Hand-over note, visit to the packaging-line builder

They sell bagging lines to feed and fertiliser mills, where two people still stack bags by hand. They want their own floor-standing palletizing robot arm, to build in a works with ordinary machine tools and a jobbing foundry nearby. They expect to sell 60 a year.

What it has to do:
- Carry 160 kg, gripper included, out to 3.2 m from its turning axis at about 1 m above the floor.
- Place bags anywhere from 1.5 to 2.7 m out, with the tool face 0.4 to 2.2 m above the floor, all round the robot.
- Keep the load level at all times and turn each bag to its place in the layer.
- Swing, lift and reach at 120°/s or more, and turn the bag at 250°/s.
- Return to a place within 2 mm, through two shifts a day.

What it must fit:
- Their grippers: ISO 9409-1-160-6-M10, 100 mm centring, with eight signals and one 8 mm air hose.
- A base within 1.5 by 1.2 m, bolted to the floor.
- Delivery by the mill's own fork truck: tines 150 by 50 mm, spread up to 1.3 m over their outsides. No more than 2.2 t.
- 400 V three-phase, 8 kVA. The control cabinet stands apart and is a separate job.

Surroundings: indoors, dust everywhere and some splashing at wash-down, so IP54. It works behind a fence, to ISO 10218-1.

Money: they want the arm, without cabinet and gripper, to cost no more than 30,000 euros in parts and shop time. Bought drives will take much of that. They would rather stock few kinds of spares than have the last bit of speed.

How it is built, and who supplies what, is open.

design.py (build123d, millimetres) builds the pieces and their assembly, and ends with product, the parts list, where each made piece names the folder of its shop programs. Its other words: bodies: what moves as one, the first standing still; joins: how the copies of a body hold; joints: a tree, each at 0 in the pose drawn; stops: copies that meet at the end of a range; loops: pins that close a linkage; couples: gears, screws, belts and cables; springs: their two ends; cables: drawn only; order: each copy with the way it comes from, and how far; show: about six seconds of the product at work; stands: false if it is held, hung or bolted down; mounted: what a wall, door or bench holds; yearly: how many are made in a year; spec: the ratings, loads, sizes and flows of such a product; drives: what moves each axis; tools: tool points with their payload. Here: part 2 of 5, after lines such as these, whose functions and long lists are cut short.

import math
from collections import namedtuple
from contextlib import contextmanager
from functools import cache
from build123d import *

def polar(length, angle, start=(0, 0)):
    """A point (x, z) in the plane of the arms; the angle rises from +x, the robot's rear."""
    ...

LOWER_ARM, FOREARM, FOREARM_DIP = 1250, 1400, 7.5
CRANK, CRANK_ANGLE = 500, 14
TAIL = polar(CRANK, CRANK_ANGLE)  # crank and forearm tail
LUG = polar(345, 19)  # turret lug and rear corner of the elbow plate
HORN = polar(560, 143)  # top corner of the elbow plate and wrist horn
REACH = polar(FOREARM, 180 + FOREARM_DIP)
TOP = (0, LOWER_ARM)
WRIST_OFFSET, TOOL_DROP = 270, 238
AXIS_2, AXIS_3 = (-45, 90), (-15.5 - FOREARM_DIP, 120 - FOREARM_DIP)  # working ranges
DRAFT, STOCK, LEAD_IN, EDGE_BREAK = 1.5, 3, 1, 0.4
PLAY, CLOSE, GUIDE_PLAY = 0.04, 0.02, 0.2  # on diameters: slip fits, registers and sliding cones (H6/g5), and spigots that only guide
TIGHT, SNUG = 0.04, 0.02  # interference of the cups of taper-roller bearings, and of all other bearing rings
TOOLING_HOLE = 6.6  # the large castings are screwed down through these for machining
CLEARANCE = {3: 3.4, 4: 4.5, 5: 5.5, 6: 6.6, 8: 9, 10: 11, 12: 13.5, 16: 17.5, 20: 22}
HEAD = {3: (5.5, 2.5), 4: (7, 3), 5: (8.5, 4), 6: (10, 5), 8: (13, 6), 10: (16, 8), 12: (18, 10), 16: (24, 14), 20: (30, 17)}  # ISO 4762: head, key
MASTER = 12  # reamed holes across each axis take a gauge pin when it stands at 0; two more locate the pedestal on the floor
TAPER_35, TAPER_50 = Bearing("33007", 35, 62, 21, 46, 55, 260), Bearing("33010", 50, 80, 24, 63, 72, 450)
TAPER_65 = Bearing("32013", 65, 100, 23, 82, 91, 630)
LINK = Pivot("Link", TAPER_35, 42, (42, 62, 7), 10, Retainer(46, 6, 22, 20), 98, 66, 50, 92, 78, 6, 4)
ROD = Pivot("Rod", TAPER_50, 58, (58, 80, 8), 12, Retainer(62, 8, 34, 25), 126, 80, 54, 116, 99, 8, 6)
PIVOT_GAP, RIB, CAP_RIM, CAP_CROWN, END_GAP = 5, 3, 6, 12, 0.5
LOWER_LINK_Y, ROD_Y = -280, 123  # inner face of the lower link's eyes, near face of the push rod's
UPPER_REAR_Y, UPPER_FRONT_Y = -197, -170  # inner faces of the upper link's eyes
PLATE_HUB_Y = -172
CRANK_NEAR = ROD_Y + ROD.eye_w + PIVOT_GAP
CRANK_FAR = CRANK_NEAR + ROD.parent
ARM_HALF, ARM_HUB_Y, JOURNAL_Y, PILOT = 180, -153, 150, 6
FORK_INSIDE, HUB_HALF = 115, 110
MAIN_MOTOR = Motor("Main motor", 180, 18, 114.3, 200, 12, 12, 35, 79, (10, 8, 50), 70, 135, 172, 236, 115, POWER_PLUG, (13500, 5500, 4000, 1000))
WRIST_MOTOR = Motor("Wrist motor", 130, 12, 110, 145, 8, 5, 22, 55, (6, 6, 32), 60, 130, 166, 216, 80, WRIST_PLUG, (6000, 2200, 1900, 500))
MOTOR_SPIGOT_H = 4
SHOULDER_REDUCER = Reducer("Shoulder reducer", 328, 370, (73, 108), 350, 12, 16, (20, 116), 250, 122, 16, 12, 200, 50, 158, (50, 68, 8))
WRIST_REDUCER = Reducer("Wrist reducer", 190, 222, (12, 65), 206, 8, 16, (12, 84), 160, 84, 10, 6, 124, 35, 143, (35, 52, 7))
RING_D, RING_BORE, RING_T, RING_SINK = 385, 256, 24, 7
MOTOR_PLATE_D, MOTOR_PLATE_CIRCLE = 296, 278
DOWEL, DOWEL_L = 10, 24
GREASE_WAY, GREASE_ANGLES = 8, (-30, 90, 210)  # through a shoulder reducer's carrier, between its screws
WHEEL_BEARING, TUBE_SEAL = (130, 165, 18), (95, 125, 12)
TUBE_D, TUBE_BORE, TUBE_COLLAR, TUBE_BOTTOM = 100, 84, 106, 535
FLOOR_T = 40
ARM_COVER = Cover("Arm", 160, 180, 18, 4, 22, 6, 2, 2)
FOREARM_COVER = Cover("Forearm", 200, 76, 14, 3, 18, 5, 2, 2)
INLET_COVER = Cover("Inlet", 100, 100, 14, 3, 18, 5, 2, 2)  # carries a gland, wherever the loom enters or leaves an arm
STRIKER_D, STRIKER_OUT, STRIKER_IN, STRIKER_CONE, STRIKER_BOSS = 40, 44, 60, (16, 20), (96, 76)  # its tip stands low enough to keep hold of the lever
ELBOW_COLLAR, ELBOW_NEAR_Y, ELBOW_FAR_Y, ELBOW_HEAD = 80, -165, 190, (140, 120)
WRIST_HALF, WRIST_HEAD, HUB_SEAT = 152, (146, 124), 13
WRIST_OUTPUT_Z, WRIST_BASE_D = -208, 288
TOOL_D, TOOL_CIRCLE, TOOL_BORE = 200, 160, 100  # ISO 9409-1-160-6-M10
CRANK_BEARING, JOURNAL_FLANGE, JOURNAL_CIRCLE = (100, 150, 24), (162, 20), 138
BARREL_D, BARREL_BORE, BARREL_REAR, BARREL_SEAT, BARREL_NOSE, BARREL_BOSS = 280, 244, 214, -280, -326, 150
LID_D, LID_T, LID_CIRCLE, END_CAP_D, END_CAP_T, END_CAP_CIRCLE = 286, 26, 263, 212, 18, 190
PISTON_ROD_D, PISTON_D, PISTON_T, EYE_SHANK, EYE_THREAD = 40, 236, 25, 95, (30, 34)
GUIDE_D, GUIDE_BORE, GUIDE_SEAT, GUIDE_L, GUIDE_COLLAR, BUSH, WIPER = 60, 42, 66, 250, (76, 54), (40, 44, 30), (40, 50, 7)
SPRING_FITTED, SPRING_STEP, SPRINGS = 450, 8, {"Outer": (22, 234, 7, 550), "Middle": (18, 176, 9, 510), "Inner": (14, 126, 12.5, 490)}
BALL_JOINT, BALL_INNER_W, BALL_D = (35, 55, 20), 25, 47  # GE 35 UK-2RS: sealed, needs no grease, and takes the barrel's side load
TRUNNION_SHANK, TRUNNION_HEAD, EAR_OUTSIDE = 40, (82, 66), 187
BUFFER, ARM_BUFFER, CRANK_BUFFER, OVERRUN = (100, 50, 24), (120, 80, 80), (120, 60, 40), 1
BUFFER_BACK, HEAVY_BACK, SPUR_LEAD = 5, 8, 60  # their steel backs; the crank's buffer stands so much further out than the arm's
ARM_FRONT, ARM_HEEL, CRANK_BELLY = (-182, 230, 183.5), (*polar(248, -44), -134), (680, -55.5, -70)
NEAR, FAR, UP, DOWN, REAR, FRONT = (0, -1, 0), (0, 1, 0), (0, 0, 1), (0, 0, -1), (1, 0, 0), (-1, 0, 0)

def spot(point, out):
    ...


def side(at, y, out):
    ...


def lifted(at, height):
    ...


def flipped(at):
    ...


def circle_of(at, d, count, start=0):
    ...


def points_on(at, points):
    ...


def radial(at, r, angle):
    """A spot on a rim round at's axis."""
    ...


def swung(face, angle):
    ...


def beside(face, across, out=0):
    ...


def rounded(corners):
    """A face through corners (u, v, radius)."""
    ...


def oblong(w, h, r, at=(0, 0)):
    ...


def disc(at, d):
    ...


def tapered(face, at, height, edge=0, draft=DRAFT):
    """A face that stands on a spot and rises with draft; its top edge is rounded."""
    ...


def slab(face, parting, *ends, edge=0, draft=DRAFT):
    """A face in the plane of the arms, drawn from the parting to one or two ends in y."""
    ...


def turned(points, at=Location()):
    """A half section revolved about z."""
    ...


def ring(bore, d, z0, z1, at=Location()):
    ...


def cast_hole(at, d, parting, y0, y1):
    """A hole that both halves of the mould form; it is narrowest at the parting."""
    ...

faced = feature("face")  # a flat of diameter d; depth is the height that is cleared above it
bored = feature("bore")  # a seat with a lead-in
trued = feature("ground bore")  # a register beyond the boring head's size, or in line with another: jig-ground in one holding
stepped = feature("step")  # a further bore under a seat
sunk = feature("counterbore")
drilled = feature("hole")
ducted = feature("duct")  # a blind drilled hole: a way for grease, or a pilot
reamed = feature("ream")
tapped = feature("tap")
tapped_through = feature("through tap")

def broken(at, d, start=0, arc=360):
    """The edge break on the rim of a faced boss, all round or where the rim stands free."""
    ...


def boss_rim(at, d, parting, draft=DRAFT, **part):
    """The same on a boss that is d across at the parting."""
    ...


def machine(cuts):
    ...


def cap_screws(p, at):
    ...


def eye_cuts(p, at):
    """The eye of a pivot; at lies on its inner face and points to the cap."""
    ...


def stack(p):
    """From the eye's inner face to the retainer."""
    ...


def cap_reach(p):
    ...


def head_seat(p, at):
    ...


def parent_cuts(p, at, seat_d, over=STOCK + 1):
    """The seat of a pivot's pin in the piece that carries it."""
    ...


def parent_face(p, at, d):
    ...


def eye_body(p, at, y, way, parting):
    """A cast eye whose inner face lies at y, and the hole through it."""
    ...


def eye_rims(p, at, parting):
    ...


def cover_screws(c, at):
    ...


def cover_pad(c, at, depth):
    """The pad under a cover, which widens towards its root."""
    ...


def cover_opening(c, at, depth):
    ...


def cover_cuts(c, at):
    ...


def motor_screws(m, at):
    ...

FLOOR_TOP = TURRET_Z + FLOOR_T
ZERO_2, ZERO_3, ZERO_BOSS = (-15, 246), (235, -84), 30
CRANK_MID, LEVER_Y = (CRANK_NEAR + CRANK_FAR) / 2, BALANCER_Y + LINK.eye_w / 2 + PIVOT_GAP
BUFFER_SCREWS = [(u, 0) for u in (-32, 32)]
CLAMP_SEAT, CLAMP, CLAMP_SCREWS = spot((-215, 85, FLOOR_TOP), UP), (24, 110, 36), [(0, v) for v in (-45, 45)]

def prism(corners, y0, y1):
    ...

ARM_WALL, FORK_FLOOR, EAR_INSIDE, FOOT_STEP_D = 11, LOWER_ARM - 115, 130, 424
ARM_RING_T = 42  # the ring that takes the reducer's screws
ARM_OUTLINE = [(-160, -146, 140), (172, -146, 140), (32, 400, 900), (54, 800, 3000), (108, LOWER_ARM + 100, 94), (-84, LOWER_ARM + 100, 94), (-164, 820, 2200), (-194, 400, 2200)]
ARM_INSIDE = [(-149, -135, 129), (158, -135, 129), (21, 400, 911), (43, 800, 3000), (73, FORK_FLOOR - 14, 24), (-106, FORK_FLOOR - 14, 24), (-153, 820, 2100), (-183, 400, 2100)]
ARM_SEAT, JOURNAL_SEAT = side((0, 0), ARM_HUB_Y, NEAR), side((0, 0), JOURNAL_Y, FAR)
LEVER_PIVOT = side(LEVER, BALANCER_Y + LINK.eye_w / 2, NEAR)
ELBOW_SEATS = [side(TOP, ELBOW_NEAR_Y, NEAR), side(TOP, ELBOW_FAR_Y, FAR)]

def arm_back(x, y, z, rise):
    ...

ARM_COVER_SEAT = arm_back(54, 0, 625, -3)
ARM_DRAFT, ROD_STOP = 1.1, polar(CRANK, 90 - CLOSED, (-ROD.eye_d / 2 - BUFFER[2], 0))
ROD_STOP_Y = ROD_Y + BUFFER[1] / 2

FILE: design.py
ARM_BUFFERS = [arm_back(84, -50, 1085, -5), Plane((ROD_STOP[0], ROD_STOP_Y, ROD_STOP[1]), x_dir=UP, z_dir=(*polar(1, ARM_DRAFT), 0)).location]  # for the forearm's tail, and for the push rod
ARM_GUSSET, ARM_GUSSET_Y = [(56, 236, 0), (76, 236, 0), (94, 296, 6), (88, 312, 6), (44, 312, 0)], (55, 95)
INLET_ANGLE, INLET_R, INLET_Y = -50, 146, 88
ARM_INLET = radial(side((0, 0), INLET_Y, NEAR), INLET_R, INLET_ANGLE)
ARM_OUTLET, CABLE_PORT = side((-45, 985), ARM_HALF, FAR), 66
ARM_RIB_DEPTH, ARM_RIB_PITCH = 84, 46  # two ribs behind the place that strikes the buffer lead its load into the side walls
ZERO_LUG_Y = -205


def output_bolts(r, at):
    return circle_of(at, r.bolt_circle, r.bolts, 180 / r.bolts)


def output_dowel(r, at):
    return at * Location((r.bolt_circle / 2, 0, 0))


def grease_outlet(seat, r, angle):
    return radial(lifted(seat, -PILOT - 16), r, angle)


def output_cuts(seat, rim, angle):
    """The seat of a shoulder reducer. Old grease leaves through its carrier, and by a plug in the rim."""
    r, floor = SHOULDER_REDUCER, lifted(seat, -PILOT)
    outlet = grease_outlet(seat, rim, angle)
    return [trued(seat, r.output, PILOT), tapped(output_bolts(r, floor), r.bolt, 28), reamed(output_dowel(r, floor), DOWEL, DOWEL_L / 2 + 1),
            ducted(circle_of(floor, r.bolt_circle, 1, angle), GREASE_WAY - 1, 17), tapped(outlet, 10, 20), ducted(outlet, GREASE_WAY, rim - r.bolt_circle / 2 + 5)]


ARM_GREASE, CRANK_GREASE = (135, GREASE_ANGLES[0]), (150, GREASE_ANGLES[1])


@cache
def arm_room():
    """The lower arm's inside."""
    with BuildPart() as room:
        add(slab(rounded(ARM_INSIDE), 0, ARM_WALL - ARM_HALF, ARM_HALF - ARM_WALL, edge=16, draft=ARM_DRAFT))
        add(slab(disc((0, 0), FOOT_STEP_D + 2 * ARM_WALL), -ARM_HALF, ARM_HUB_Y + ARM_WALL, edge=8, draft=5), mode=Mode.SUBTRACT)
        dish = tapered(disc((0, 0), 150), lifted(ARM_SEAT, -PILOT - ARM_RING_T - 1), 30, 8, 12)  # leaves a ring for the reducer's screws
        add(tapered(disc((0, 0), 262), flipped(ARM_SEAT), PILOT + ARM_RING_T, 8, 8) - dish, mode=Mode.SUBTRACT)
        add(slab(disc((0, 0), JOURNAL_FLANGE[0] + 56), ARM_HALF, JOURNAL_Y - 36, edge=8, draft=8), mode=Mode.SUBTRACT)
        for way in (-1, 1):
            rib = oblong(2 * ARM_RIB_DEPTH, ARM_WALL + 1, 5, (ARM_FRONT[0], ARM_FRONT[1] + way * ARM_RIB_PITCH / 2))
            extrude(rib.moved(side((0, 0), 0, NEAR)), ARM_HALF, both=True, mode=Mode.SUBTRACT)
        # the cover's pad is cored out to the wall's thickness, but for a boss at each screw
        recess = oblong(ARM_COVER.w - 2 * ARM_WALL + 6, ARM_COVER.h - 2 * ARM_WALL + 6, 8)
        add(tapered(pierced(recess, cover_screws(ARM_COVER, Location()), 18), lifted(ARM_COVER_SEAT, -ARM_WALL - 21), 20, draft=2))
    return room.solid()


def fork_gap():
    gap = prism([(-200, FORK_FLOOR, 0), (200, FORK_FLOOR, 0), (200, LOWER_ARM + 150, 0), (-200, LOWER_ARM + 150, 0)], -EAR_INSIDE, EAR_INSIDE)
    return gap.cut(*[slab(disc(TOP, 134), way * EAR_INSIDE, way * FORK_INSIDE, edge=3, draft=10) for way in (-1, 1)])


@cache
def arm_body():
    with BuildPart() as body:
        add(slab(rounded(ARM_OUTLINE), 0, -ARM_HALF, ARM_HALF, edge=22, draft=ARM_DRAFT))
        add([slab(disc((0, 0), FOOT_STEP_D), -ARM_HALF - 1, ARM_HUB_Y - STOCK, draft=5), slab(disc((0, 0), JOURNAL_FLANGE[0] + 26), ARM_HALF + 1, JOURNAL_Y + STOCK, edge=3, draft=5),
             slab(disc(TOP, ROD.eye_d + 18), -ARM_HALF - 1, ELBOW_NEAR_Y - STOCK, edge=2, draft=5)], mode=Mode.SUBTRACT)
        add(slab(disc(TOP, ELBOW_HEAD[0] + 8), ARM_HALF - 5, ELBOW_FAR_Y + STOCK, edge=2, draft=4))
        heel = [(*beside(ARM_HEEL, -124), 6), (*beside(ARM_HEEL, BUFFER[0] / 2 + 2), 6), (*beside(ARM_HEEL, BUFFER[0] / 2 + 2, -34), 16)]
        add(slab(rounded([*heel, (266, -70, 120), (250, 16, 46), (110, 70, 6)]), 0, LEVER_Y, LEVER_Y + LINK.parent + STOCK, edge=3, draft=3))
        x, z = ZERO_2
        add(slab(rounded([(x - 45, z - 28, 12), (x + 55, z - 28, 12), (x + 45, z + 24, 18), (x - 32, z + 24, 18)]), 5 - ARM_HALF, ZERO_LUG_Y, edge=4, draft=5))
        add([cover_pad(ARM_COVER, ARM_COVER_SEAT, 18), cover_pad(INLET_COVER, ARM_INLET, 24), prism(ARM_GUSSET, *ARM_GUSSET_Y)])
        add(tapered(oblong(BUFFER[0] + 8, BUFFER[1] + 8, 10), lifted(ARM_BUFFERS[0], -16), 16, draft=3))
        half = BUFFER[1] / 2 + 4
        pad = oblong(40, BUFFER[0] + 14, 5, (ROD_STOP[0] + half * math.tan(math.radians(ARM_DRAFT)) - 20, ROD_STOP[1]))
        add(slab(pad, ROD_STOP_Y - half, ROD_STOP_Y + half, edge=3, draft=ARM_DRAFT))
    return body.solid()


def arm_openings():
    return [cover_opening(ARM_COVER, ARM_COVER_SEAT, 40), cover_opening(INLET_COVER, ARM_INLET, 34), ring(0, CRANK_BEARING[0] - 2 * STOCK, -45, 10, JOURNAL_SEAT),
            ring(0, ELBOW_COLLAR - 2 * STOCK, -200, 200, side(TOP, 0, FAR))]


@cache
def lower_arm_casting():
    with BuildPart() as casting:
        add(arm_body())
        add([arm_room(), fork_gap()], mode=Mode.SUBTRACT)
        add(arm_openings(), mode=Mode.SUBTRACT)
    return casting.solid()


def journal_screws(seat):
    return circle_of(seat, JOURNAL_CIRCLE, 6)


ARM_TOOLING = [side(at, ARM_HUB_Y - STOCK if way == NEAR and math.hypot(*at) < FOOT_STEP_D / 2 else way[1] * ARM_HALF, way)
               for way in (NEAR, FAR) for at in ((-130, 110), (55, 150), (-130, 520), (25, 880))]
LOWER_ARM_CUTS = [
    drilled(ARM_TOOLING, TOOLING_HOLE, ARM_WALL + STOCK + 1), faced(ARM_SEAT, 282, STOCK + 1), *output_cuts(ARM_SEAT, *ARM_GREASE),
    faced(JOURNAL_SEAT, JOURNAL_FLANGE[0] + 8, STOCK + 1), trued(JOURNAL_SEAT, CRANK_BEARING[0], 12), tapped(journal_screws(JOURNAL_SEAT), 12, 22),
    faced(ELBOW_SEATS[0], ROD.eye_d + 8, STOCK + 1), faced(ELBOW_SEATS[1], ELBOW_HEAD[0] + 12, STOCK + 1), bored(ARM_OUTLET, CABLE_PORT, ARM_WALL + 3),
    trued(ELBOW_SEATS[0], ELBOW_COLLAR, -ELBOW_NEAR_Y - FORK_INSIDE), trued(ELBOW_SEATS[1], ELBOW_COLLAR, ELBOW_FAR_Y - FORK_INSIDE),
    tapped(circle_of(ELBOW_SEATS[1], ELBOW_HEAD[1], 6), 8, 18), *parent_cuts(LINK, LEVER_PIVOT, LINK.cap_d + 2),
    reamed(side(ZERO_2, ZERO_LUG_Y, NEAR), MASTER, 14), cover_cuts(ARM_COVER, ARM_COVER_SEAT), cover_cuts(INLET_COVER, ARM_INLET), cover_cuts(INLET_COVER, ARM_OUTLET),
    tapped([s for at in ARM_BUFFERS for s in points_on(at, BUFFER_SCREWS)], 6, 10), boss_rim(ELBOW_SEATS[1], ELBOW_HEAD[0] + 8, ARM_HALF - 5, 4)]


def make_lower_arm():
    with BuildPart() as part:
        add(lower_arm_casting())
        machine(LOWER_ARM_CUTS)
    return part.part


# ---- Crank and counterweight, about the shoulder
CRANK_OUTLINE = [(-150, -165, 140), (330, -85, 600), (600, -85, 150), (830, 0, 25), (830, 125, 25), (590, 125, 60), (485, 188, 60), (370, 85, 150), (-150, 175, 140)]
CRANK_POCKET = [(185, -70, 20), (560, -48, 20), (560, 35, 20), (330, 50, 60), (185, 75, 20)]
# The spur meets its buffer as the arm's front meets the one beside it
SPUR_FACE, SPUR_W = swung((*beside(ARM_FRONT, -SPUR_LEAD, ARM_BUFFER[2] - CRANK_BUFFER[2]), ARM_FRONT[2]), AXIS_2[1] - AXIS_3[1]), 48
SPUR = [(-126, 50, 8), (*beside(SPUR_FACE, CRANK_BUFFER[0] / 2 + 6), 30), (*beside(SPUR_FACE, -CRANK_BUFFER[0] / 2 - 2), 6), (*beside(SPUR_FACE, -CRANK_BUFFER[0] / 2 - 2, -24), 16), (40, 110, 8)]
CRANK_SEAT, CRANK_PIVOT = side((0, 0), CRANK_FAR, FAR), side(TAIL, ROD_Y + ROD.eye_w, NEAR)
WEIGHT_SCREWS = [side(at, CRANK_FAR, FAR) for at in ((665, 58), (665, -8), (770, 70), (745, 20))]
WEIGHT_DOWELS = [side(at, CRANK_FAR, FAR) for at in ((618, 30), (808, 30))]
WEIGHT_FAR, WEIGHT_WALL = 520, 44
WEIGHT_OUTLINE = [(590, -102, 16), (1030, 58, 12), (1030, 84, 12), (872, 164, 16), (590, 130, 16)]
WEIGHT_POCKET = [(634, -48, 18), (975, 74, 12), (862, 122, 30), (634, 96, 18)]


@cache
def crank_casting():
    near, far = CRANK_NEAR - STOCK + 0.5, CRANK_FAR + STOCK - 0.5
    with BuildPart() as casting:
        add(slab(rounded(CRANK_OUTLINE), CRANK_MID, CRANK_NEAR + 2, CRANK_FAR - 2, edge=4, draft=2))
        add([slab(disc((0, 0), 300), CRANK_MID, near, far, draft=2), slab(disc(TAIL, ROD.eye_d + 6), CRANK_MID, near, far, draft=2)])
        add(slab(rounded(SPUR), CRANK_MID, CRANK_MID - SPUR_W / 2, CRANK_MID + SPUR_W / 2, edge=4, draft=2))
        add(slab(rounded([(596, -70, 12), (822, 8, 18), (822, 117, 18), (596, 117, 12)]), CRANK_FAR - 4, far, draft=5))
        add([slab(rounded(CRANK_POCKET), y, CRANK_MID + way * 9, edge=6, draft=5) for y, way in ((CRANK_NEAR, -1), (CRANK_FAR, 1))], mode=Mode.SUBTRACT)
        add([cast_hole((0, 0), 120, CRANK_MID, near, far), cast_hole(TAIL, ROD.collar - 10, CRANK_MID, near, far)], mode=Mode.SUBTRACT)
    return casting.solid()


CRANK_TOOLING = [side(at, CRANK_MID - 9, NEAR) for at in ((230, 0), (500, -10))]
CRANK_CUTS = [
    drilled(CRANK_TOOLING, TOOLING_HOLE, 18), faced(CRANK_SEAT, 304, STOCK + 1), *output_cuts(CRANK_SEAT, *CRANK_GREASE), faced(side((0, 0), CRANK_NEAR, NEAR), 304, STOCK + 1),
    trued(side((0, 0), CRANK_NEAR, NEAR), CRANK_BEARING[1] - SNUG, CRANK_BEARING[2]), stepped(side((0, 0), CRANK_NEAR + CRANK_BEARING[2], NEAR), 136, 4),
    parent_face(ROD, CRANK_PIVOT, ROD.eye_d + 10), *parent_cuts(ROD, CRANK_PIVOT, ROD.eye_d + 10), faced(side((700, 25), CRANK_FAR, FAR), 310, STOCK + 1),
    tapped(WEIGHT_SCREWS, 20, 34), reamed(WEIGHT_DOWELS, DOWEL, DOWEL_L / 2 + 1), reamed(side(ZERO_3, CRANK_FAR - 2, FAR), MASTER, 18),
    *[boss_rim(side(at, y, way), d, CRANK_MID, 2) for at, d in (((0, 0), 300), (TAIL, ROD.eye_d + 6)) for y, way in ((CRANK_NEAR, NEAR), (CRANK_FAR, FAR))]]


def make_crank():
    with BuildPart() as part:
        add(crank_casting())
        machine(CRANK_CUTS)
    return part.part


@cache
def counterweight_casting():
    with BuildPart() as casting:
        add(slab(rounded(WEIGHT_OUTLINE), WEIGHT_FAR - 10, CRANK_FAR + 3, WEIGHT_FAR, edge=6, draft=1.1))
        add(slab(rounded([(602, -66, 12), (818, 10, 18), (818, 115, 18), (602, 115, 12)]), CRANK_FAR + 5, CRANK_FAR - STOCK, draft=5))
        add(slab(rounded(WEIGHT_POCKET), WEIGHT_FAR + 1, CRANK_FAR + WEIGHT_WALL, edge=5, draft=1.2), mode=Mode.SUBTRACT)
    return casting.solid()


WEIGHT_TOOLING = [side(at, CRANK_FAR + WEIGHT_WALL, FAR) for at in ((868, 70), (905, 76))]
WEIGHT_SPOT_FACE = 33  # DIN 974-1 for M20
COUNTERWEIGHT_CUTS = [
    drilled(WEIGHT_TOOLING, TOOLING_HOLE, WEIGHT_WALL), faced(side((700, 25), CRANK_FAR, NEAR), 304, STOCK + 1),
    drilled(flipped(WEIGHT_SCREWS), CLEARANCE[20], WEIGHT_WALL), reamed(flipped(WEIGHT_DOWELS), DOWEL, DOWEL_L / 2 + 1), sunk(lifted(WEIGHT_SCREWS, WEIGHT_WALL), WEIGHT_SPOT_FACE, STOCK)]


def make_counterweight():
    with BuildPart() as part:
        add(counterweight_casting())
        machine(COUNTERWEIGHT_CUTS)
    return part.part


# ---- Push rod and levelling links, each about its lower or rear eye
def slot(points, width):
    """A pocket with round ends along a line that may bend."""
    path = [Vector(p) for p in points]
    ways = [(b - a).normalized() for a, b in zip(path, path[1:])]
    normals = [Vector(-w.Y, w.X) * (width / 2) for w in (ways[0], *[(a + b).normalized() for a, b in zip(ways, ways[1:])], ways[-1])]
    radii = [width / 2 - 1, *[150] * (len(path) - 2), width / 2 - 1]
    left, right = ([(*tuple(p + n * way)[:2], r) for p, n, r in zip(path, normals, radii)] for way in (1, -1))
    return rounded(right + left[::-1])


ROD_MID, ROD_BAR, ROD_WEB = ROD_Y + ROD.eye_w / 2, 58, 18
ROD_OUTLINE = [(-44, 22, 8), (52, -16, 8), (226, 335, 380), (226, 905, 380), (48, LOWER_ARM + 14, 8), (-46, LOWER_ARM - 24, 8), (80, 900, 260), (80, 335, 260)]
ROD_POCKETS = [([(70, 125), (143, 312)], 66), ([(154, 392), (154, 865)], 74), ([(136, 950), (60, 1135)], 58)]
ROD_PIVOTS = [side((0, 0), ROD_Y + ROD.eye_w, NEAR), side(TOP, ROD_Y, FAR)]


@cache
def push_rod_casting():
    eyes = [eye_body(ROD, at, ROD_Y, 1, ROD_MID) for at in ((0, 0), TOP)]
    with BuildPart() as casting:
        add(slab(rounded(ROD_OUTLINE), ROD_MID, ROD_MID - ROD_BAR / 2, ROD_MID + ROD_BAR / 2, edge=6, draft=2))
        add([slab(slot(*p), ROD_MID + way * (ROD_BAR / 2 + 1), ROD_MID + way * ROD_WEB / 2, edge=6, draft=8) for p in ROD_POCKETS for way in (-1, 1)], mode=Mode.SUBTRACT)
        add([eye for eye, _ in eyes])
        add([hole for _, hole in eyes], mode=Mode.SUBTRACT)
    return casting.solid()


ROD_TOOLING = [side(at, ROD_MID - ROD_WEB / 2, NEAR) for at in ((86, 165), (75, 1100))]
PUSH_ROD_CUTS = [drilled(ROD_TOOLING, TOOLING_HOLE, ROD_WEB), *[cut for at in ROD_PIVOTS for cut in eye_cuts(ROD, at) + eye_rims(ROD, at, ROD_MID)]]


def make_push_rod():
    with BuildPart() as part:
        add(push_rod_casting())
        machine(PUSH_ROD_CUTS)
    return part.part


LOWER_BAR_Y, LOWER_PARTING = (-344, -311), -320  # the bar passes outside the motor plate and its screws
LOWER_OUTLINE = [(-28, 22, 7), (32, -16, 7), (98, 110, 200), (156, 325, 500), (86, 930, 2000), (44, LOWER_ARM - 5, 7), (-36, LOWER_ARM - 5, 7), (-10, 900, 2000), (44, 335, 420), (14, 140, 150)]
LOWER_POCKETS = [([(60, 165), (92, 325), (84, 425)], 44), ([(80, 472), (47, 772)], 44), ([(41, 826), (13, 1118)], 42)]
LOWER_PIVOTS = [side(at, LOWER_LINK_Y, NEAR) for at in ((0, 0), TOP)]


@cache
def lower_link_casting():
    eyes = [eye_body(LINK, at, LOWER_LINK_Y, -1, LOWER_PARTING) for at in ((0, 0), TOP)]
    with BuildPart() as casting:
        add(slab(rounded(LOWER_OUTLINE), LOWER_PARTING, *LOWER_BAR_Y, edge=4, draft=2))
        add([slab(slot(*p), LOWER_BAR_Y[0] - 1, LOWER_PARTING - 2, edge=5, draft=4) for p in LOWER_POCKETS], mode=Mode.SUBTRACT)
        add([eye for eye, _ in eyes])
        add([hole for _, hole in eyes], mode=Mode.SUBTRACT)
    return casting.solid()


LOWER_TOOLING = [side(at, LOWER_PARTING - 2, NEAR) for at in ((66, 197), (16, 1089))]
LOWER_LINK_CUTS = [drilled(LOWER_TOOLING, TOOLING_HOLE, LOWER_BAR_Y[1] - LOWER_PARTING + 2), *[cut for at in LOWER_PIVOTS for cut in eye_cuts(LINK, at) + eye_rims(LINK, at, LOWER_PARTING)]]


def make_lower_link():
    with BuildPart() as part:
        add(lower_link_casting())
        machine(LOWER_LINK_CUTS)
    return part.part


UPPER_MID, UPPER_BAR, UPPER_H, UPPER_WEB = (UPPER_REAR_Y + UPPER_FRONT_Y) / 2, 36, 48, 20
UPPER_POCKETS = [(70, 320), (360, 940), (980, 1330)]
UPPER_PIVOTS = [side((0, 0), UPPER_REAR_Y, FAR), side((-FOREARM, 0), UPPER_FRONT_Y, NEAR)]


@cache
def upper_link_casting():
    eyes = [eye_body(LINK, (0, 0), UPPER_REAR_Y, 1, UPPER_MID), eye_body(LINK, (-FOREARM, 0), UPPER_FRONT_Y, -1, UPPER_MID)]
    with BuildPart() as casting:
        add(slab(oblong(FOREARM - 66, UPPER_H, 8, (-FOREARM / 2, 0)), UPPER_MID, UPPER_MID - UPPER_BAR / 2 + 2, UPPER_MID + UPPER_BAR / 2 - 2, edge=5, draft=3))
        add([slab(slot([(-a, 0), (-b, 0)], 26), UPPER_MID + way * UPPER_BAR / 2, UPPER_MID + way * UPPER_WEB / 2, edge=3, draft=10) for a, b in UPPER_POCKETS for way in (-1, 1)], mode=Mode.SUBTRACT)
        add([eye for eye, _ in eyes])
        add([hole for _, hole in eyes], mode=Mode.SUBTRACT)
    return casting.solid()


UPPER_TOOLING = [side((-x, 0), UPPER_MID - UPPER_WEB / 2, NEAR) for x in (130, FOREARM - 130)]
UPPER_LINK_CUTS = [drilled(UPPER_TOOLING, TOOLING_HOLE, UPPER_WEB), *[cut for at in UPPER_PIVOTS for cut in eye_cuts(LINK, at)],
                   *[boss_rim(lifted(at, LINK.eye_w), LINK.eye_d, UPPER_MID) for at in UPPER_PIVOTS],
                   *[boss_rim(flipped(at), LINK.eye_d, UPPER_MID, start=bar + 30, arc=300) for at, bar in zip(UPPER_PIVOTS, (180, 0))]]


def make_upper_link():
    with BuildPart() as part:
        add(upper_link_casting())
        machine(UPPER_LINK_CUTS)
    return part.part


# ---- Elbow plate, about the elbow
PLATE_Y, PLATE_PARTING, PLATE_WEB = (-250, -210), -230, (-236, -222)
PLATE_OUTLINE = [(-508, 308, 30), (-240, 86, 900), (-14, -78, 90), (372, 62, 40), (350, 160, 35), (150, 174, 500), (-170, 266, 900), (-450, 385, 30)]
PLATE_POCKETS = [[(-408, 266, 16), (-248, 134, 400), (-105, 30, 22), (-50, 80, 30), (14, 78, 16), (22, 188, 16), (-165, 241, 500), (-358, 318, 16)],
                 [(56, 168, 16), (56, 62, 30), (104, -8, 16), (250, 46, 18), (250, 134, 18)]]
PLATE_EYE, PLATE_REAR_PIVOT, PLATE_TOP_PIVOT = side((0, 0), PLATE_HUB_Y, NEAR), side(LUG, LOWER_LINK_Y, NEAR), side(HORN, UPPER_REAR_Y, FAR)


@cache
def elbow_plate_casting():
    hub, hub_hole = eye_body(ROD, (0, 0), PLATE_HUB_Y, -1, PLATE_PARTING)
    rear, top = LOWER_LINK_Y + PIVOT_GAP, UPPER_REAR_Y - PIVOT_GAP
    bosses = [(LUG, rear - STOCK, rear + LINK.parent + STOCK), (HORN, top - LINK.parent - STOCK, top + STOCK)]
    with BuildPart() as casting:
        add(slab(rounded(PLATE_OUTLINE), PLATE_PARTING, *PLATE_Y, edge=5, draft=3))
        add([slab(rounded(p), PLATE_Y[k] + way, PLATE_WEB[k], edge=5, draft=8) for p in PLATE_POCKETS for k, way in enumerate((-1, 1))], mode=Mode.SUBTRACT)
        add([hub, *[slab(disc(at, LINK.eye_d + 4), PLATE_PARTING, y0, y1) for at, y0, y1 in bosses]])
        add([hub_hole, *[cast_hole(at, LINK.collar - 10, PLATE_PARTING, y0, max(y1, PLATE_Y[1])) for at, y0, y1 in bosses]], mode=Mode.SUBTRACT)
    return casting.solid()


PLATE_TOOLING = [side(at, PLATE_WEB[0], NEAR) for at in ((-310, 245), (170, 95))]
ELBOW_PLATE_CUTS = [
    drilled(PLATE_TOOLING, TOOLING_HOLE, PLATE_WEB[1] - PLATE_WEB[0]), *eye_cuts(ROD, PLATE_EYE),
    *[parent_face(LINK, at, LINK.eye_d + 8) for at in (PLATE_REAR_PIVOT, PLATE_TOP_PIVOT)],
    *parent_cuts(LINK, PLATE_REAR_PIVOT, LINK.eye_d + 8, 16), *parent_cuts(LINK, PLATE_TOP_PIVOT, LINK.eye_d + 8),
    *eye_rims(ROD, PLATE_EYE, PLATE_PARTING),
    *[boss_rim(at, LINK.eye_d + 4, PLATE_PARTING) for at in (*lifted([PLATE_REAR_PIVOT, PLATE_TOP_PIVOT], -PIVOT_GAP), head_seat(LINK, PLATE_TOP_PIVOT))],
    boss_rim(head_seat(LINK, PLATE_REAR_PIVOT), LINK.eye_d + 4, PLATE_PARTING, start=270, arc=120)]


def make_elbow_plate():
    with BuildPart() as part:
        add(elbow_plate_casting())
        machine(ELBOW_PLATE_CUTS)
    return part.part


# ---- Forearm, about the elbow. Rows: x, y0, y1, z0, z1, corner radius, y of the widest line
FOREARM_WALL = 12
FOREARM_ROWS = [(-1400, -56, 56, -246, -122, 22, 0), (-1300, -57, 57, -222, -91, 23, 0), (-1150, -60, 60, -180, -47, 24, 0), (-850, -66, 66, -98, 64, 26, 0), (-550, -74, 74, -14, 168, 28, 0),
                (-300, -84, 84, 46, 240, 32, 0), (-100, -92, 92, 62, 280, 38, 0), (40, -88, 96, 68, 294, 40, 0), (170, -48, 106, 96, 282, 36, 24), (300, 14, 114, 92, 250, 27, 62),
                (410, 56, 116, 80, 210, 18, 86), (490, 66, 116, 76, 176, 15, 91)]
ELBOW_HUB, WRIST_HUB = [(-112, 110, 8), (-76, -82, 72), (76, -82, 72), (100, 110, 8)], 152

# A haunch inside and a fillet round the hub's neck lead the tail's load into the elbow. Rows: x, added to the floor, added to its far corner's radius
FOREARM_HAUNCH = [(-FOREARM, 0, 0), (-150, 0, 0), (100, 18, 45), (330, 0, 0), (CRANK, 0, 0)]
NECK_FILLET, NECK_ROOM_Y = 16, (-62, 40)  # the neck's far wall, on the push rod's side, is the thicker one
HUB_CORED = 7  # a hub is cored so much under its cups' shoulders, and stays clear of the spacer as cast
TAIL_PIVOT = side(TAIL, ROD_Y, FAR)
FOREARM_PORTS = [side(at, y, FAR) * Location((0, 0, 0), (0, 0, -slope)) for at, y, slope in (((-330, 135), 88, 12), ((-1090, -95), 66, 17))]


def between(rows, x):
    """The row at x, on a smooth curve through the given ones."""
    k = min(max(sum(r[0] <= x for r in rows) - 1, 0), len(rows) - 2)
    rate = lambda i, j: (rows[i + 1][j] - rows[i][j]) / (rows[i + 1][0] - rows[i][0])

    def slope(i, j):
        a, b = rate(max(i - 1, 0), j), rate(min(i, len(rows) - 2), j)
        return 2 * a * b / (a + b) if a * b > 0 else 0
    h = rows[k + 1][0] - rows[k][0]
    t = (x - rows[k][0]) / h
    return [x, *[(1 + 2 * t) * (1 - t) ** 2 * rows[k][j] + t * (1 - t) ** 2 * h * slope(k, j) + t * t * (3 - 2 * t) * rows[k + 1][j] + t * t * (t - 1) * h * slope(k + 1, j) for j in range(1, len(rows[k]))]]


def forearm_loft(x0, x1, wall=0):
    sections, lean = [], math.tan(math.radians(DRAFT))
    for k in range(35):
        x, y0, y1, z0, z1, r, mid = between(FOREARM_ROWS, x0 + (x1 - x0) * k / 34)
        floor, haunch = between(FOREARM_HAUNCH, x)[1:] if wall else (0, 0)
        y0, y1, z0, z1, r = y0 + wall, y1 - wall, z0 + 1.05 * wall + floor, z1 - 1.05 * wall, r - wall
        near, far = (mid - y0) * lean, (y1 - mid) * lean
        face = rounded([(mid, z0, 0), (y1, z0 + far, r + haunch), (y1, z1 - far, r), (mid, z1, 0), (y0, z1 - near, r), (y0, z0 + near, r)])
        sections.append(face.outer_wire().moved(Plane.YZ.offset(x).location))
    return Solid.make_loft(sections)


def underside(x):
    """A spot on a pad under the forearm."""
    a, b = (between(FOREARM_ROWS, x + way * FOREARM_COVER.w / 2) for way in (-1, 1))
    return lifted(spot((x, 0, (a[3] + b[3]) / 2), tuple(Vector(b[3] - a[3], 0, a[0] - b[0]).normalized())), 5)


FOREARM_COVER_SEATS = [underside(-1235), underside(-750)]


@cache
def forearm_room():
    """The forearm's inside."""
    with BuildPart() as room:
        add(forearm_loft(-1335, 414, FOREARM_WALL))
        add(slab(rounded([(-92, 130, 10), (-78, 22, 10), (72, 22, 10), (84, 130, 10)]), 0, *NECK_ROOM_Y, edge=6))
        add([ring(0, 134, -120, 120, side((0, 0), 0, FAR)), ring(0, 116, -120, 120, side(REACH, 0, FAR))], mode=Mode.SUBTRACT)
    return room.solid()


@cache
def forearm_body():
    tail_y = ROD_Y - PIVOT_GAP
    with BuildPart() as body:
        add(forearm_loft(FOREARM_ROWS[0][0], FOREARM_ROWS[-1][0]))
        add(slab(rounded(ELBOW_HUB), 0, -84, 84, edge=6))
        fillet(body.edges(Select.NEW), NECK_FILLET)
        add([slab(disc(at, d), 0, -HUB_HALF - STOCK, HUB_HALF + STOCK, edge=2) for at, d in (((0, 0), 156), (REACH, WRIST_HUB))])
        add(slab(disc(TAIL, ROD.eye_d + 4), tail_y - ROD.parent / 2, tail_y - ROD.parent - STOCK, tail_y + STOCK))
        add([*[cover_pad(FOREARM_COVER, seat, 16) for seat in FOREARM_COVER_SEATS], *[cover_pad(INLET_COVER, at, 12) for at in FOREARM_PORTS]])
        add([cast_hole(at, b.big - HUB_CORED, 0, -HUB_HALF - STOCK, HUB_HALF + STOCK) for at, b in (((0, 0), TAPER_65), (REACH, TAPER_50))], mode=Mode.SUBTRACT)
        add(cast_hole(TAIL, ROD.collar - 10, tail_y - ROD.parent / 2, tail_y - ROD.parent - STOCK, tail_y + STOCK), mode=Mode.SUBTRACT)
    return body.solid()


def forearm_core():
    return forearm_room().fuse(*[cover_opening(FOREARM_COVER, seat, 26) for seat in FOREARM_COVER_SEATS])


@cache
def forearm_casting():
    with BuildPart() as casting:
        add(forearm_body())
        add(forearm_core(), mode=Mode.SUBTRACT)
    return casting.solid()


def hub_seats(at):
    return [side(at, way[1] * HUB_HALF, way) for way in (NEAR, FAR)]


def hub_cuts(at, b, d):
    seats = hub_seats(at)
    return [faced(seats, d + 4, STOCK + 1), trued(seats, b.outer - TIGHT, HUB_SEAT + b.width), stepped(lifted(seats, -HUB_SEAT - b.width), b.big + 1, 4), *[boss_rim(seat, d, 0) for seat in seats]]


FOREARM_TOOLING = [side((x, z), between(FOREARM_ROWS, x)[k] + way[1], way) for k, way in enumerate((NEAR, FAR), 1) for x, z in ((-170, 205), (-1000, -45))]
FOREARM_CUTS = [
    drilled(FOREARM_TOOLING, TOOLING_HOLE, FOREARM_WALL + 3), *hub_cuts((0, 0), TAPER_65, 156), *hub_cuts(REACH, TAPER_50, WRIST_HUB),
    parent_face(ROD, TAIL_PIVOT, ROD.eye_d + 8), *parent_cuts(ROD, TAIL_PIVOT, ROD.eye_d + 8, 12), bored(FOREARM_PORTS, CABLE_PORT, 22),
    boss_rim(lifted(TAIL_PIVOT, -PIVOT_GAP), ROD.eye_d + 4, ROD_Y - PIVOT_GAP - ROD.parent / 2),
    *[cover_cuts(FOREARM_COVER, seat) for seat in FOREARM_COVER_SEATS], *[cover_cuts(INLET_COVER, seat) for seat in FOREARM_PORTS]]


def make_forearm():
    with BuildPart() as part:
        add(forearm_casting())
        machine(FOREARM_CUTS)
    return part.part


# ---- Wrist housing, about the wrist pivot
WRIST_BASE_Z = WRIST_OUTPUT_Z + WRIST_REDUCER.flange[1]
WRIST_NEAR = [(-348, WRIST_BASE_Z + 8, 12), (-180, WRIST_BASE_Z + 8, 120), (80, -58, 72), (80, 78, 58), (-70, 90, 200), (-272, 188, 260), (-432, 392, 32), (-498, 345, 32), (-440, 120, 900)]
WRIST_FAR = [(-325, WRIST_BASE_Z + 8, 12), (-180, WRIST_BASE_Z + 8, 120), (80, -58, 72), (80, 82, 66), (-60, 82, 70), (-200, -62, 90), (-325, -88, 12)]
WRIST_WINDOW = [(-318, 122, 22), (-272, 138, 22), (-148, 62, 40), (-148, -24, 40), (-205, -64, 30), (-258, -48, 26)]
WRIST_SEATS = [side((0, 0), way[1] * WRIST_HALF, way) for way in (NEAR, FAR)]
HORN_PIVOT = side(HORN, UPPER_FRONT_Y, NEAR)
WRIST_UNDERSIDE, WRIST_MOTOR_SEAT = spot((-WRIST_OFFSET, 0, WRIST_BASE_Z), DOWN), spot((-WRIST_OFFSET, 0, WRIST_OUTPUT_Z + WRIST_REDUCER.motor_face), UP)
WRIST_DECK = WRIST_BASE_Z + 38
BRACKET_SEAT, BRACKET_SCREWS = side((-240, -100), WRIST_HALF - 2, FAR), [(u, 0) for u in (-25, 25)]
WRIST_CLAMP_R, WRIST_CLAMP_ANGLE, ZERO_4 = 102, 204, 150
WRIST_CLAMP_SEAT = side(polar(WRIST_CLAMP_R, WRIST_CLAMP_ANGLE), WRIST_HALF - 2, FAR) * Location((0, 0, 0), (0, 0, -WRIST_CLAMP_ANGLE))
WRIST_PORTS = [spot((-WRIST_OFFSET + way * 76, 0, WRIST_OUTPUT_Z + WRIST_REDUCER.motor_face), UP) for way in (-1, 1)]


@cache
def wrist_casting():
    axis, top, r = Location((-WRIST_OFFSET, 0, 0)), WRIST_OUTPUT_Z + WRIST_REDUCER.motor_face + STOCK, WRIST_BASE_D / 2
    horn_y = UPPER_FRONT_Y + PIVOT_GAP
    with BuildPart() as casting:
        add([slab(rounded(WRIST_NEAR), -FORK_INSIDE, 2 - WRIST_HALF, edge=9, draft=3), slab(rounded(WRIST_FAR), FORK_INSIDE, WRIST_HALF - 2, edge=9, draft=3)])
        add(slab(rounded(WRIST_WINDOW), 1 - WRIST_HALF, 1 - FORK_INSIDE, draft=3), mode=Mode.SUBTRACT)
        add(turned([(0, WRIST_BASE_Z - STOCK), (126, WRIST_BASE_Z - STOCK), (130, WRIST_BASE_Z + 4), (r, WRIST_BASE_Z + 4, 2), (r, WRIST_DECK, 5), (108, WRIST_DECK, 6), (104, top - 30), (92, top, 2), (0, top)], axis))
        add(prism([(-190, WRIST_BASE_Z + 12, 0), (-80, -96, 6), (-88, -74, 6), (-190, WRIST_DECK - 7, 0)], -FORK_INSIDE - 8, FORK_INSIDE + 8))
        add([slab(disc((0, 0), WRIST_HEAD[0] + 4), way * (WRIST_HALF - 12), way * (WRIST_HALF + STOCK), draft=3) for way in (-1, 1)])
        add(slab(disc(HORN, LINK.eye_d + 2), -FORK_INSIDE, horn_y - STOCK, 3 - FORK_INSIDE))
        seat = WRIST_REDUCER.body / 2 - STOCK
        add(turned([(0, WRIST_BASE_Z - 5), (seat, WRIST_BASE_Z - 5), (seat - 3, top - 32, 10), (21, top - 32), (22, top + 1), (0, top + 1)], axis), mode=Mode.SUBTRACT)
        add([cast_hole((0, 0), ROD.collar - 10, way * FORK_INSIDE, *sorted((way * FORK_INSIDE, way * 156))) for way in (-1, 1)], mode=Mode.SUBTRACT)
        add(cast_hole(HORN, LINK.collar - 10, -FORK_INSIDE, horn_y - STOCK, 3 - FORK_INSIDE), mode=Mode.SUBTRACT)
    return casting.solid()


WRIST_TOOLING = circle_of(spot((-WRIST_OFFSET, 0, WRIST_DECK), UP), 274, 12, 15)[4:8]
WRIST_CUTS = [
    drilled(WRIST_TOOLING, TOOLING_HOLE, WRIST_DECK - WRIST_BASE_Z),
    faced(WRIST_SEATS, WRIST_HEAD[0] + 8, STOCK + 1), trued(WRIST_SEATS[0], ROD.collar, WRIST_HALF - FORK_INSIDE),
    tapped(circle_of(WRIST_SEATS[0], WRIST_HEAD[1], 6, 30), 8, 18), tapped(cap_screws(ROD, WRIST_SEATS[1]), 8, 18),
    bored(WRIST_SEATS[1], TAPER_50.outer, cap_reach(ROD) + 1), trued(lifted(WRIST_SEATS[1], -cap_reach(ROD) - 1), ROD.collar, WRIST_HALF - FORK_INSIDE - cap_reach(ROD) - 1),
    parent_face(LINK, HORN_PIVOT, LINK.eye_d + 6), *parent_cuts(LINK, HORN_PIVOT, LINK.eye_d + 6),
    faced(WRIST_UNDERSIDE, 260, STOCK + 1), trued(WRIST_UNDERSIDE, WRIST_REDUCER.body, 22), tapped(circle_of(WRIST_UNDERSIDE, WRIST_REDUCER.circle, WRIST_REDUCER.screws), 8, 20),
    faced(WRIST_MOTOR_SEAT, 190, STOCK + 1), trued(WRIST_MOTOR_SEAT, WRIST_MOTOR.spigot, MOTOR_SPIGOT_H + 1), bored(lifted(WRIST_MOTOR_SEAT, -MOTOR_SPIGOT_H - 1), WRIST_REDUCER.seal[1], WRIST_REDUCER.seal[2] + END_GAP),
    tapped(motor_screws(WRIST_MOTOR, WRIST_MOTOR_SEAT), 8, 18), tapped_through(WRIST_PORTS, 6, 34), tapped([*points_on(BRACKET_SEAT, BRACKET_SCREWS), *points_on(WRIST_CLAMP_SEAT, CLAMP_SCREWS)], 6, 16),
    reamed(radial(Location((-WRIST_OFFSET, 0, WRIST_DECK - 18)), WRIST_BASE_D / 2, ZERO_4), MASTER, 14),
    *[boss_rim(seat, WRIST_HEAD[0] + 4, lifted(seat, -12).position.Y, 3) for seat in WRIST_SEATS],
    boss_rim(lifted(HORN_PIVOT, -PIVOT_GAP), LINK.eye_d + 2, -FORK_INSIDE), boss_rim(head_seat(LINK, HORN_PIVOT), LINK.eye_d + 2, -FORK_INSIDE, start=146, arc=198)]


def make_wrist_housing():
    with BuildPart() as part:
        add(wrist_casting())
        machine(WRIST_CUTS)
    return part.part


# ---- Balancer barrel: z runs along it to the rear, from the trunnions
BARREL_SEATS = [side((0, 0), way[1] * BARREL_BOSS, way) for way in (NEAR, FAR)]
BARREL_MOUTH, BARREL_TIP = spot((0, 0, BARREL_REAR), UP), spot((0, 0, BARREL_NOSE), DOWN)
LID_SCREWS = circle_of(BARREL_MOUTH, LID_CIRCLE, 12, 15)


def spring_seats():
    """Inside and outside radius of each spring, and how far its two seats lie before the outer spring's."""
    return [(d / 2 - wire, d / 2, k * SPRING_STEP) for k, (wire, d, *_) in enumerate(SPRINGS.values())]


def barrel_room():
    r, hole, seats = BARREL_BORE / 2, GUIDE_D / 2 - STOCK, spring_seats()[::-1]
    boss = [(hole, BARREL_NOSE + GUIDE_SEAT), (seats[0][0] - 5, BARREL_NOSE + GUIDE_SEAT, 2), (seats[0][0] - 3, BARREL_SEAT - seats[0][2])]
    steps = [(outside + 2 + rise / 16, BARREL_SEAT - sunk_by + rise) for _, outside, sunk_by in seats for rise in (0, SPRING_STEP)]
    return turned([(0, BARREL_NOSE - 50), (hole, BARREL_NOSE - 50), *boss, *steps, (r, BARREL_SEAT + 2 * SPRING_STEP), (r, BARREL_REAR + 80), (0, BARREL_REAR + 80)])


@cache
def barrel_body():
    r = BARREL_D / 2
    with BuildPart() as body:
        with BuildSketch(Plane.XZ):
            add(rounded([(0, BARREL_NOSE - STOCK, 0), (44, BARREL_NOSE - STOCK, 0), (48, BARREL_SEAT - 42, 5), (r, BARREL_SEAT - 20, 28), (r, BARREL_REAR - 40, 10),
                         (LID_D / 2, BARREL_REAR - 32, 10), (LID_D / 2, BARREL_REAR + STOCK, 0), (0, BARREL_REAR + STOCK, 0)]))
        revolve(axis=Axis.Z)
        add([tapered(disc((0, 0), 92), lifted(seat, -24), 24 + STOCK, draft=5) for seat in BARREL_SEATS])
    return body.solid()


@cache
def barrel_casting():
    with BuildPart() as casting:
        add(barrel_body())
        add(barrel_room(), mode=Mode.SUBTRACT)
    return casting.solid()


BARREL_TOOLING = [spot((way * 84, 0, BARREL_SEAT - 45), DOWN) for way in (-1, 1)]
BARREL_CUTS = [
    drilled(BARREL_TOOLING, TOOLING_HOLE, 45), faced(BARREL_MOUTH, LID_D + 4, STOCK + 1), bored(BARREL_MOUTH, BARREL_BORE + 4, 8), tapped(LID_SCREWS, 8, 20),
    faced(BARREL_TIP, 98, STOCK + 1), bored(BARREL_TIP, GUIDE_D, GUIDE_SEAT), faced(BARREL_SEATS, 94, STOCK + 1),
    bored(BARREL_SEATS, BALL_JOINT[1] - SNUG, BALL_JOINT[2]), stepped(lifted(BARREL_SEATS, -BALL_JOINT[2]), BALL_D + 2, 3.5),
    broken(BARREL_MOUTH, LID_D), *[boss_rim(seat, 92, lifted(seat, -24).position.Y, 5) for seat in BARREL_SEATS]]


def make_barrel():
    with BuildPart() as part:
        add(barrel_casting())
        machine(BARREL_CUTS)
    return part.part


# ---- Eye of the balancer's rod, about its pin
EYE_PIVOT, EYE_END = side((0, 0), LINK.eye_w / 2, NEAR), spot((EYE_SHANK, 0, 0), REAR)


@cache
def rod_eye_casting():
    eye, hole = eye_body(LINK, (0, 0), LINK.eye_w / 2, -1, 0)
    with BuildPart() as casting:
        add([eye, slab(rounded([(30, -30, 4), (EYE_SHANK + STOCK, -28, 4), (EYE_SHANK + STOCK, 28, 4), (30, 30, 4)]), 0, -27, 27, edge=3)])
        add(hole, mode=Mode.SUBTRACT)
    return casting.solid()


ROD_EYE_CUTS = [*eye_cuts(LINK, EYE_PIVOT), faced(EYE_END, 86, STOCK + 1), tapped(EYE_END, EYE_THREAD[0], EYE_THREAD[1] + 4)]


def make_rod_eye():
    with BuildPart() as part:
        add(rod_eye_casting())
        machine(ROD_EYE_CUTS)
    return part.part


# ---- Turned pieces: half sections (r, z, chamfer) about z
def lathe_piece(section, cuts=()):
    with BuildPart() as part:
        add(turned(section))
        if cuts:
            machine(cuts)
    return part.part


def fit(d, play=PLAY):
    """Radius of a shaft or register that goes into a bore of diameter d."""
    return (d - play) / 2


def head_section(d, circle, screw):
    """The crowned head of a pin, below z = 0."""
    crown = circle / 2 - HEAD[screw][0] / 2 - 2
    return [(0, -CAP_CROWN), (crown, -CAP_CROWN, 1.5), (crown, -CAP_RIM), (d / 2, -CAP_RIM, 1), (d / 2, 0, 0.5)]


def head_holes(circle, screw, count, start):
    return [drilled(circle_of(spot((0, 0, -CAP_RIM), DOWN), circle, count, start), CLEARANCE[screw], CAP_RIM)]


def pin_stations(p):
    """Where the bearings begin, and the pin's end."""
    eye = p.parent + PIVOT_GAP
    return eye + p.shoulder, eye + stack(p) - END_GAP


def pin_section(p):
    (seat, end), r = pin_stations(p), fit(p.bearing.bore, -SNUG)
    return [*head_section(p.cap_d, p.circle, p.screw), (fit(p.collar), 0), (fit(p.collar), seat, 1), (r, seat), (r, end, 1.2), (0, end)]


def retainer_screws(p, at):
    return circle_of(at, p.retainer.circle, 3)


def end_holes(p, end):
    return tapped(retainer_screws(p, Location((0, 0, end))), p.screw, p.retainer.screw_l - p.retainer.t + 2)


def pin_cuts(p):
    return [*head_holes(p.circle, p.screw, p.screws, 180 / p.screws), end_holes(p, pin_stations(p)[1])]


def cap_section(p):
    inside, reach = p.retainer.d / 2 + 4, cap_reach(p)
    crown = [(r, -z, *c) for r, z, *c in head_section(p.cap_d, p.circle, p.screw)]
    return [*crown, (fit(p.bearing.outer - TIGHT), 0), (fit(p.bearing.outer - TIGHT), -reach, 1), (inside, -reach, 0.5), (inside, 2), (0, 2)]


def cap_cuts(p):
    return [drilled(cap_screws(p, spot((0, 0, CAP_RIM), UP)), CLEARANCE[p.screw], CAP_RIM)]


def make_pin(p):
    return lathe_piece(pin_section(p), pin_cuts(p))


def make_cap(p):
    return lathe_piece(cap_section(p), cap_cuts(p))


def centre_hole(end):
    """A 60 degree centre for the tailstock."""
    return [(4, end), (0, end - 4 * math.sqrt(3))]


def hub_spacer(b, d):
    """It lies between the cones of a hub, and is faced to the length that gives their preload."""
    length = 2 * (BEARING_Y - b.width)
    return [(b.bore / 2 + GUIDE_PLAY, 0, 1.5), (d / 2, 0, 0.5), (d / 2, length, 0.5), (b.bore / 2 + GUIDE_PLAY, length, 1.5)]


# The forearm's cones slide on their pins, and are clamped between collar, spacer and sleeve.
BEARING_Y = HUB_HALF - HUB_SEAT  # outer faces of the forearm's bearings
ELBOW_SPACER, WRIST_SPACER = hub_spacer(TAPER_65, 76), hub_spacer(TAPER_50, 59)
ELBOW_STEP, ELBOW_PIN_END = ELBOW_FAR_Y - ELBOW_NEAR_Y - 8, ELBOW_FAR_Y - PLATE_HUB_Y + stack(ROD) - END_GAP
ELBOW_PIN = [*head_section(*ELBOW_HEAD, 8), (fit(ELBOW_COLLAR, CLOSE), 0), (fit(ELBOW_COLLAR, CLOSE), ELBOW_FAR_Y - BEARING_Y, 2), (fit(TAPER_65.bore, CLOSE), ELBOW_FAR_Y - BEARING_Y),
             (fit(TAPER_65.bore, CLOSE), ELBOW_STEP, 4), (fit(TAPER_50.bore, -SNUG), ELBOW_STEP), (fit(TAPER_50.bore, -SNUG), ELBOW_PIN_END, 1.2), *centre_hole(ELBOW_PIN_END)]
ELBOW_ROOT = 3  # radius in the root of the last step, where the elbow plate's overhung load bends the pin
ELBOW_PIN_CUTS = [*head_holes(ELBOW_HEAD[1], 8, 6, 0), end_holes(ROD, ELBOW_PIN_END)]
SLEEVE_STEP, SLEEVE_END = -ELBOW_NEAR_Y - BEARING_Y + 2, -PLATE_HUB_Y + ROD.shoulder - BEARING_Y
ELBOW_SLEEVE = [(TAPER_65.bore / 2, 0, 1), (fit(ELBOW_COLLAR, CLOSE), 0, 2), (fit(ELBOW_COLLAR, CLOSE), SLEEVE_STEP, 1), (fit(ROD.collar), SLEEVE_STEP), (fit(ROD.collar), SLEEVE_END, 1),
                (TAPER_50.bore / 2 + PLAY, SLEEVE_END, 0.5), (TAPER_50.bore / 2 + PLAY, SLEEVE_STEP - 8, 1), (TAPER_65.bore / 2, SLEEVE_STEP - 8)]
WRIST_RETAINER_Y = WRIST_HALF - cap_reach(ROD)
WRIST_PIN_END = WRIST_HALF + WRIST_RETAINER_Y - END_GAP
WRIST_PIN = [*head_section(*WRIST_HEAD, 8), (fit(ROD.collar), 0), (fit(ROD.collar), WRIST_HALF - BEARING_Y, 1), (fit(TAPER_50.bore, CLOSE), WRIST_HALF - BEARING_Y),
             (fit(TAPER_50.bore, CLOSE), WRIST_PIN_END, 2.5), *centre_hole(WRIST_PIN_END)]
WRIST_PIN_CUTS = [*head_holes(WRIST_HEAD[1], 8, 6, 30), end_holes(ROD, WRIST_PIN_END)]
WRIST_SLEEVE_L, WRIST_SLEEVE_R = WRIST_RETAINER_Y - BEARING_Y, TAPER_50.bore / 2
WRIST_SLEEVE = [(WRIST_SLEEVE_R, 0, 0.8), (fit(ROD.collar), 0, 0.8), (fit(ROD.collar), WRIST_SLEEVE_L, 0.8), (WRIST_SLEEVE_R, WRIST_SLEEVE_L, 0.8)]
TRUNNION_L = EAR_OUTSIDE - BARREL_BOSS - (BALL_INNER_W - BALL_JOINT[2]) / 2
TRUNNION_PIN = [*head_section(*TRUNNION_HEAD, 6), (fit(TRUNNION_SHANK), 0), (fit(TRUNNION_SHANK), TRUNNION_L, 0.8), (fit(BALL_JOINT[0], -SNUG), TRUNNION_L),
                (fit(BALL_JOINT[0], -SNUG), TRUNNION_L + BALL_INNER_W, 1), (0, TRUNNION_L + BALL_INNER_W)]
TRUNNION_PIN_CUTS = head_holes(TRUNNION_HEAD[1], 6, 4, 45)
STRIKER_PIN = [(0, -STRIKER_IN), (fit(STRIKER_D, -TIGHT), -STRIKER_IN, 1), (fit(STRIKER_D, -TIGHT), STRIKER_OUT - STRIKER_CONE[1]), (STRIKER_CONE[0] / 2, STRIKER_OUT), (0, STRIKER_OUT)]
# Both reducers are fixed in the turret, so the bearing between arm and crank floats on its journal.
JOURNAL_L, JOURNAL_FLOAT, JOURNAL_R = CRANK_NEAR - JOURNAL_Y, 1.5, fit(CRANK_BEARING[0], CLOSE)
JOURNAL = [(35, -10, 1), (JOURNAL_R, -10, 1), (JOURNAL_R, 0), (JOURNAL_FLANGE[0] / 2, 0, 1), (JOURNAL_FLANGE[0] / 2, JOURNAL_FLANGE[1], 1), (56, JOURNAL_FLANGE[1]),
           (56, JOURNAL_L - JOURNAL_FLOAT, 1), (JOURNAL_R, JOURNAL_L - JOURNAL_FLOAT), (JOURNAL_R, JOURNAL_L + CRANK_BEARING[2] + JOURNAL_FLOAT, 1), (35, JOURNAL_L + CRANK_BEARING[2] + JOURNAL_FLOAT, 1)]
JOURNAL_CUTS = [drilled(journal_screws(spot((0, 0, JOURNAL_FLANGE[1]), UP)), CLEARANCE[12], JOURNAL_FLANGE[1])]

TOOL_T, TOOL_FACE, TOOL_SINK = TOOL_DROP + WRIST_OUTPUT_Z, spot((0, 0, 0), DOWN), 11
TOOL_FLANGE = [(0, 8), (TOOL_BORE / 2, 8), (TOOL_BORE / 2, 0, 1), (TOOL_D / 2, 0, 2), (TOOL_D / 2, TOOL_T + 9, 1),
               (WRIST_REDUCER.output / 2, TOOL_T + 9, 1), (WRIST_REDUCER.output / 2, TOOL_T), (0, TOOL_T)]
TOOL_GREASE, TOOL_ZERO = (radial(Location((0, 0, 19)), TOOL_D / 2, angle) for angle in (105, ZERO_4))  # grease outlet and gauge hole
TOOL_FLANGE_CUTS = [sunk(output_bolts(WRIST_REDUCER, TOOL_FACE), 18, TOOL_SINK), drilled(output_bolts(WRIST_REDUCER, TOOL_FACE), CLEARANCE[10], TOOL_T),
                    tapped(circle_of(TOOL_FACE, TOOL_CIRCLE, 6), 10, 18), reamed(circle_of(TOOL_FACE, TOOL_CIRCLE, 1, 30), DOWEL, 10),
                    reamed(output_dowel(WRIST_REDUCER, spot((0, 0, TOOL_T), UP)), DOWEL, DOWEL_L / 2 + 1), reamed(TOOL_ZERO, MASTER, 12),
                    ducted(spot((0, 0, TOOL_T), UP), GREASE_WAY - 1, 11.5), tapped(TOOL_GREASE, 10, 20), ducted(TOOL_GREASE, GREASE_WAY, TOOL_D / 2 - 1)]

PLATE_T = SHOULDER_REDUCER.motor_face - SHOULDER_REDUCER.flange[1] - RING_T
PLATE_FACE, PLATE_SEAL_Z, PLATE_LIP = spot((0, 0, PLATE_T), UP), 11, 58
MOTOR_PLATE = [(SHOULDER_REDUCER.seal[1] / 2, -PILOT, 1), (fit(RING_BORE, CLOSE), -PILOT, 1), (fit(RING_BORE, CLOSE), 0), (MOTOR_PLATE_D / 2, 0, 0.5), (MOTOR_PLATE_D / 2, PLATE_T, 2),
               (MAIN_MOTOR.spigot / 2, PLATE_T, 1), (MAIN_MOTOR.spigot / 2, PLATE_T - MOTOR_SPIGOT_H - 1), (PLATE_LIP / 2, PLATE_T - MOTOR_SPIGOT_H - 1, 1),
               (PLATE_LIP / 2, PLATE_SEAL_Z, 0.5), (SHOULDER_REDUCER.seal[1] / 2, PLATE_SEAL_Z)]
PLATE_SCREWS, PLATE_PORTS, PLATE_SINK = circle_of(PLATE_FACE, MOTOR_PLATE_CIRCLE, 8, 22.5), circle_of(PLATE_FACE, 216, 2), 4
MOTOR_PLATE_CUTS = [sunk(PLATE_SCREWS, 11, PLATE_SINK), drilled(PLATE_SCREWS, CLEARANCE[6], PLATE_T), tapped(motor_screws(MAIN_MOTOR, PLATE_FACE), MAIN_MOTOR.screw, 20),
                    tapped_through(PLATE_PORTS, 6, PLATE_T + PILOT)]

TUBE_END, TUBE_TRACK = TUBE_BOTTOM - FLOOR_TOP, TUBE_SEAL[0] / 2  # the seal's track passes the turret's bore untouched
CABLE_TUBE = [(TUBE_BORE / 2, TUBE_END, 1), (TUBE_TRACK - 3, TUBE_END), (TUBE_TRACK, TUBE_END + 10), (TUBE_TRACK, PILOT - 4 - FLOOR_T), (TUBE_D / 2 + 0.03, PILOT + 3 - FLOOR_T),
              (TUBE_D / 2 + 0.03, 0), (TUBE_COLLAR / 2, 0), (TUBE_COLLAR / 2, 8, 1), (TUBE_BORE / 2, 8, 3)]

LID_FACE, LID_BORE, LID_SINK = spot((0, 0, LID_T), UP), 150, 8
# Every fourth fixing of the lid is a stud. Its nut comes off last, and lets the lid back by the 87 that the springs need to go slack. The lid is stamped to say so.
LID_HOLES, LID_STUD, LID_STUD_IN, LID_NUT_H = circle_of(LID_FACE, LID_CIRCLE, 12, 15), (8, 150), 18, 6.8
LID = [(LID_BORE / 2, -PILOT, 1), (fit(BARREL_BORE + 4, GUIDE_PLAY), -PILOT, 1), (fit(BARREL_BORE + 4, GUIDE_PLAY), 0), (LID_D / 2, 0, 1), (LID_D / 2, LID_T, 3), (LID_BORE / 2, LID_T, 1)]
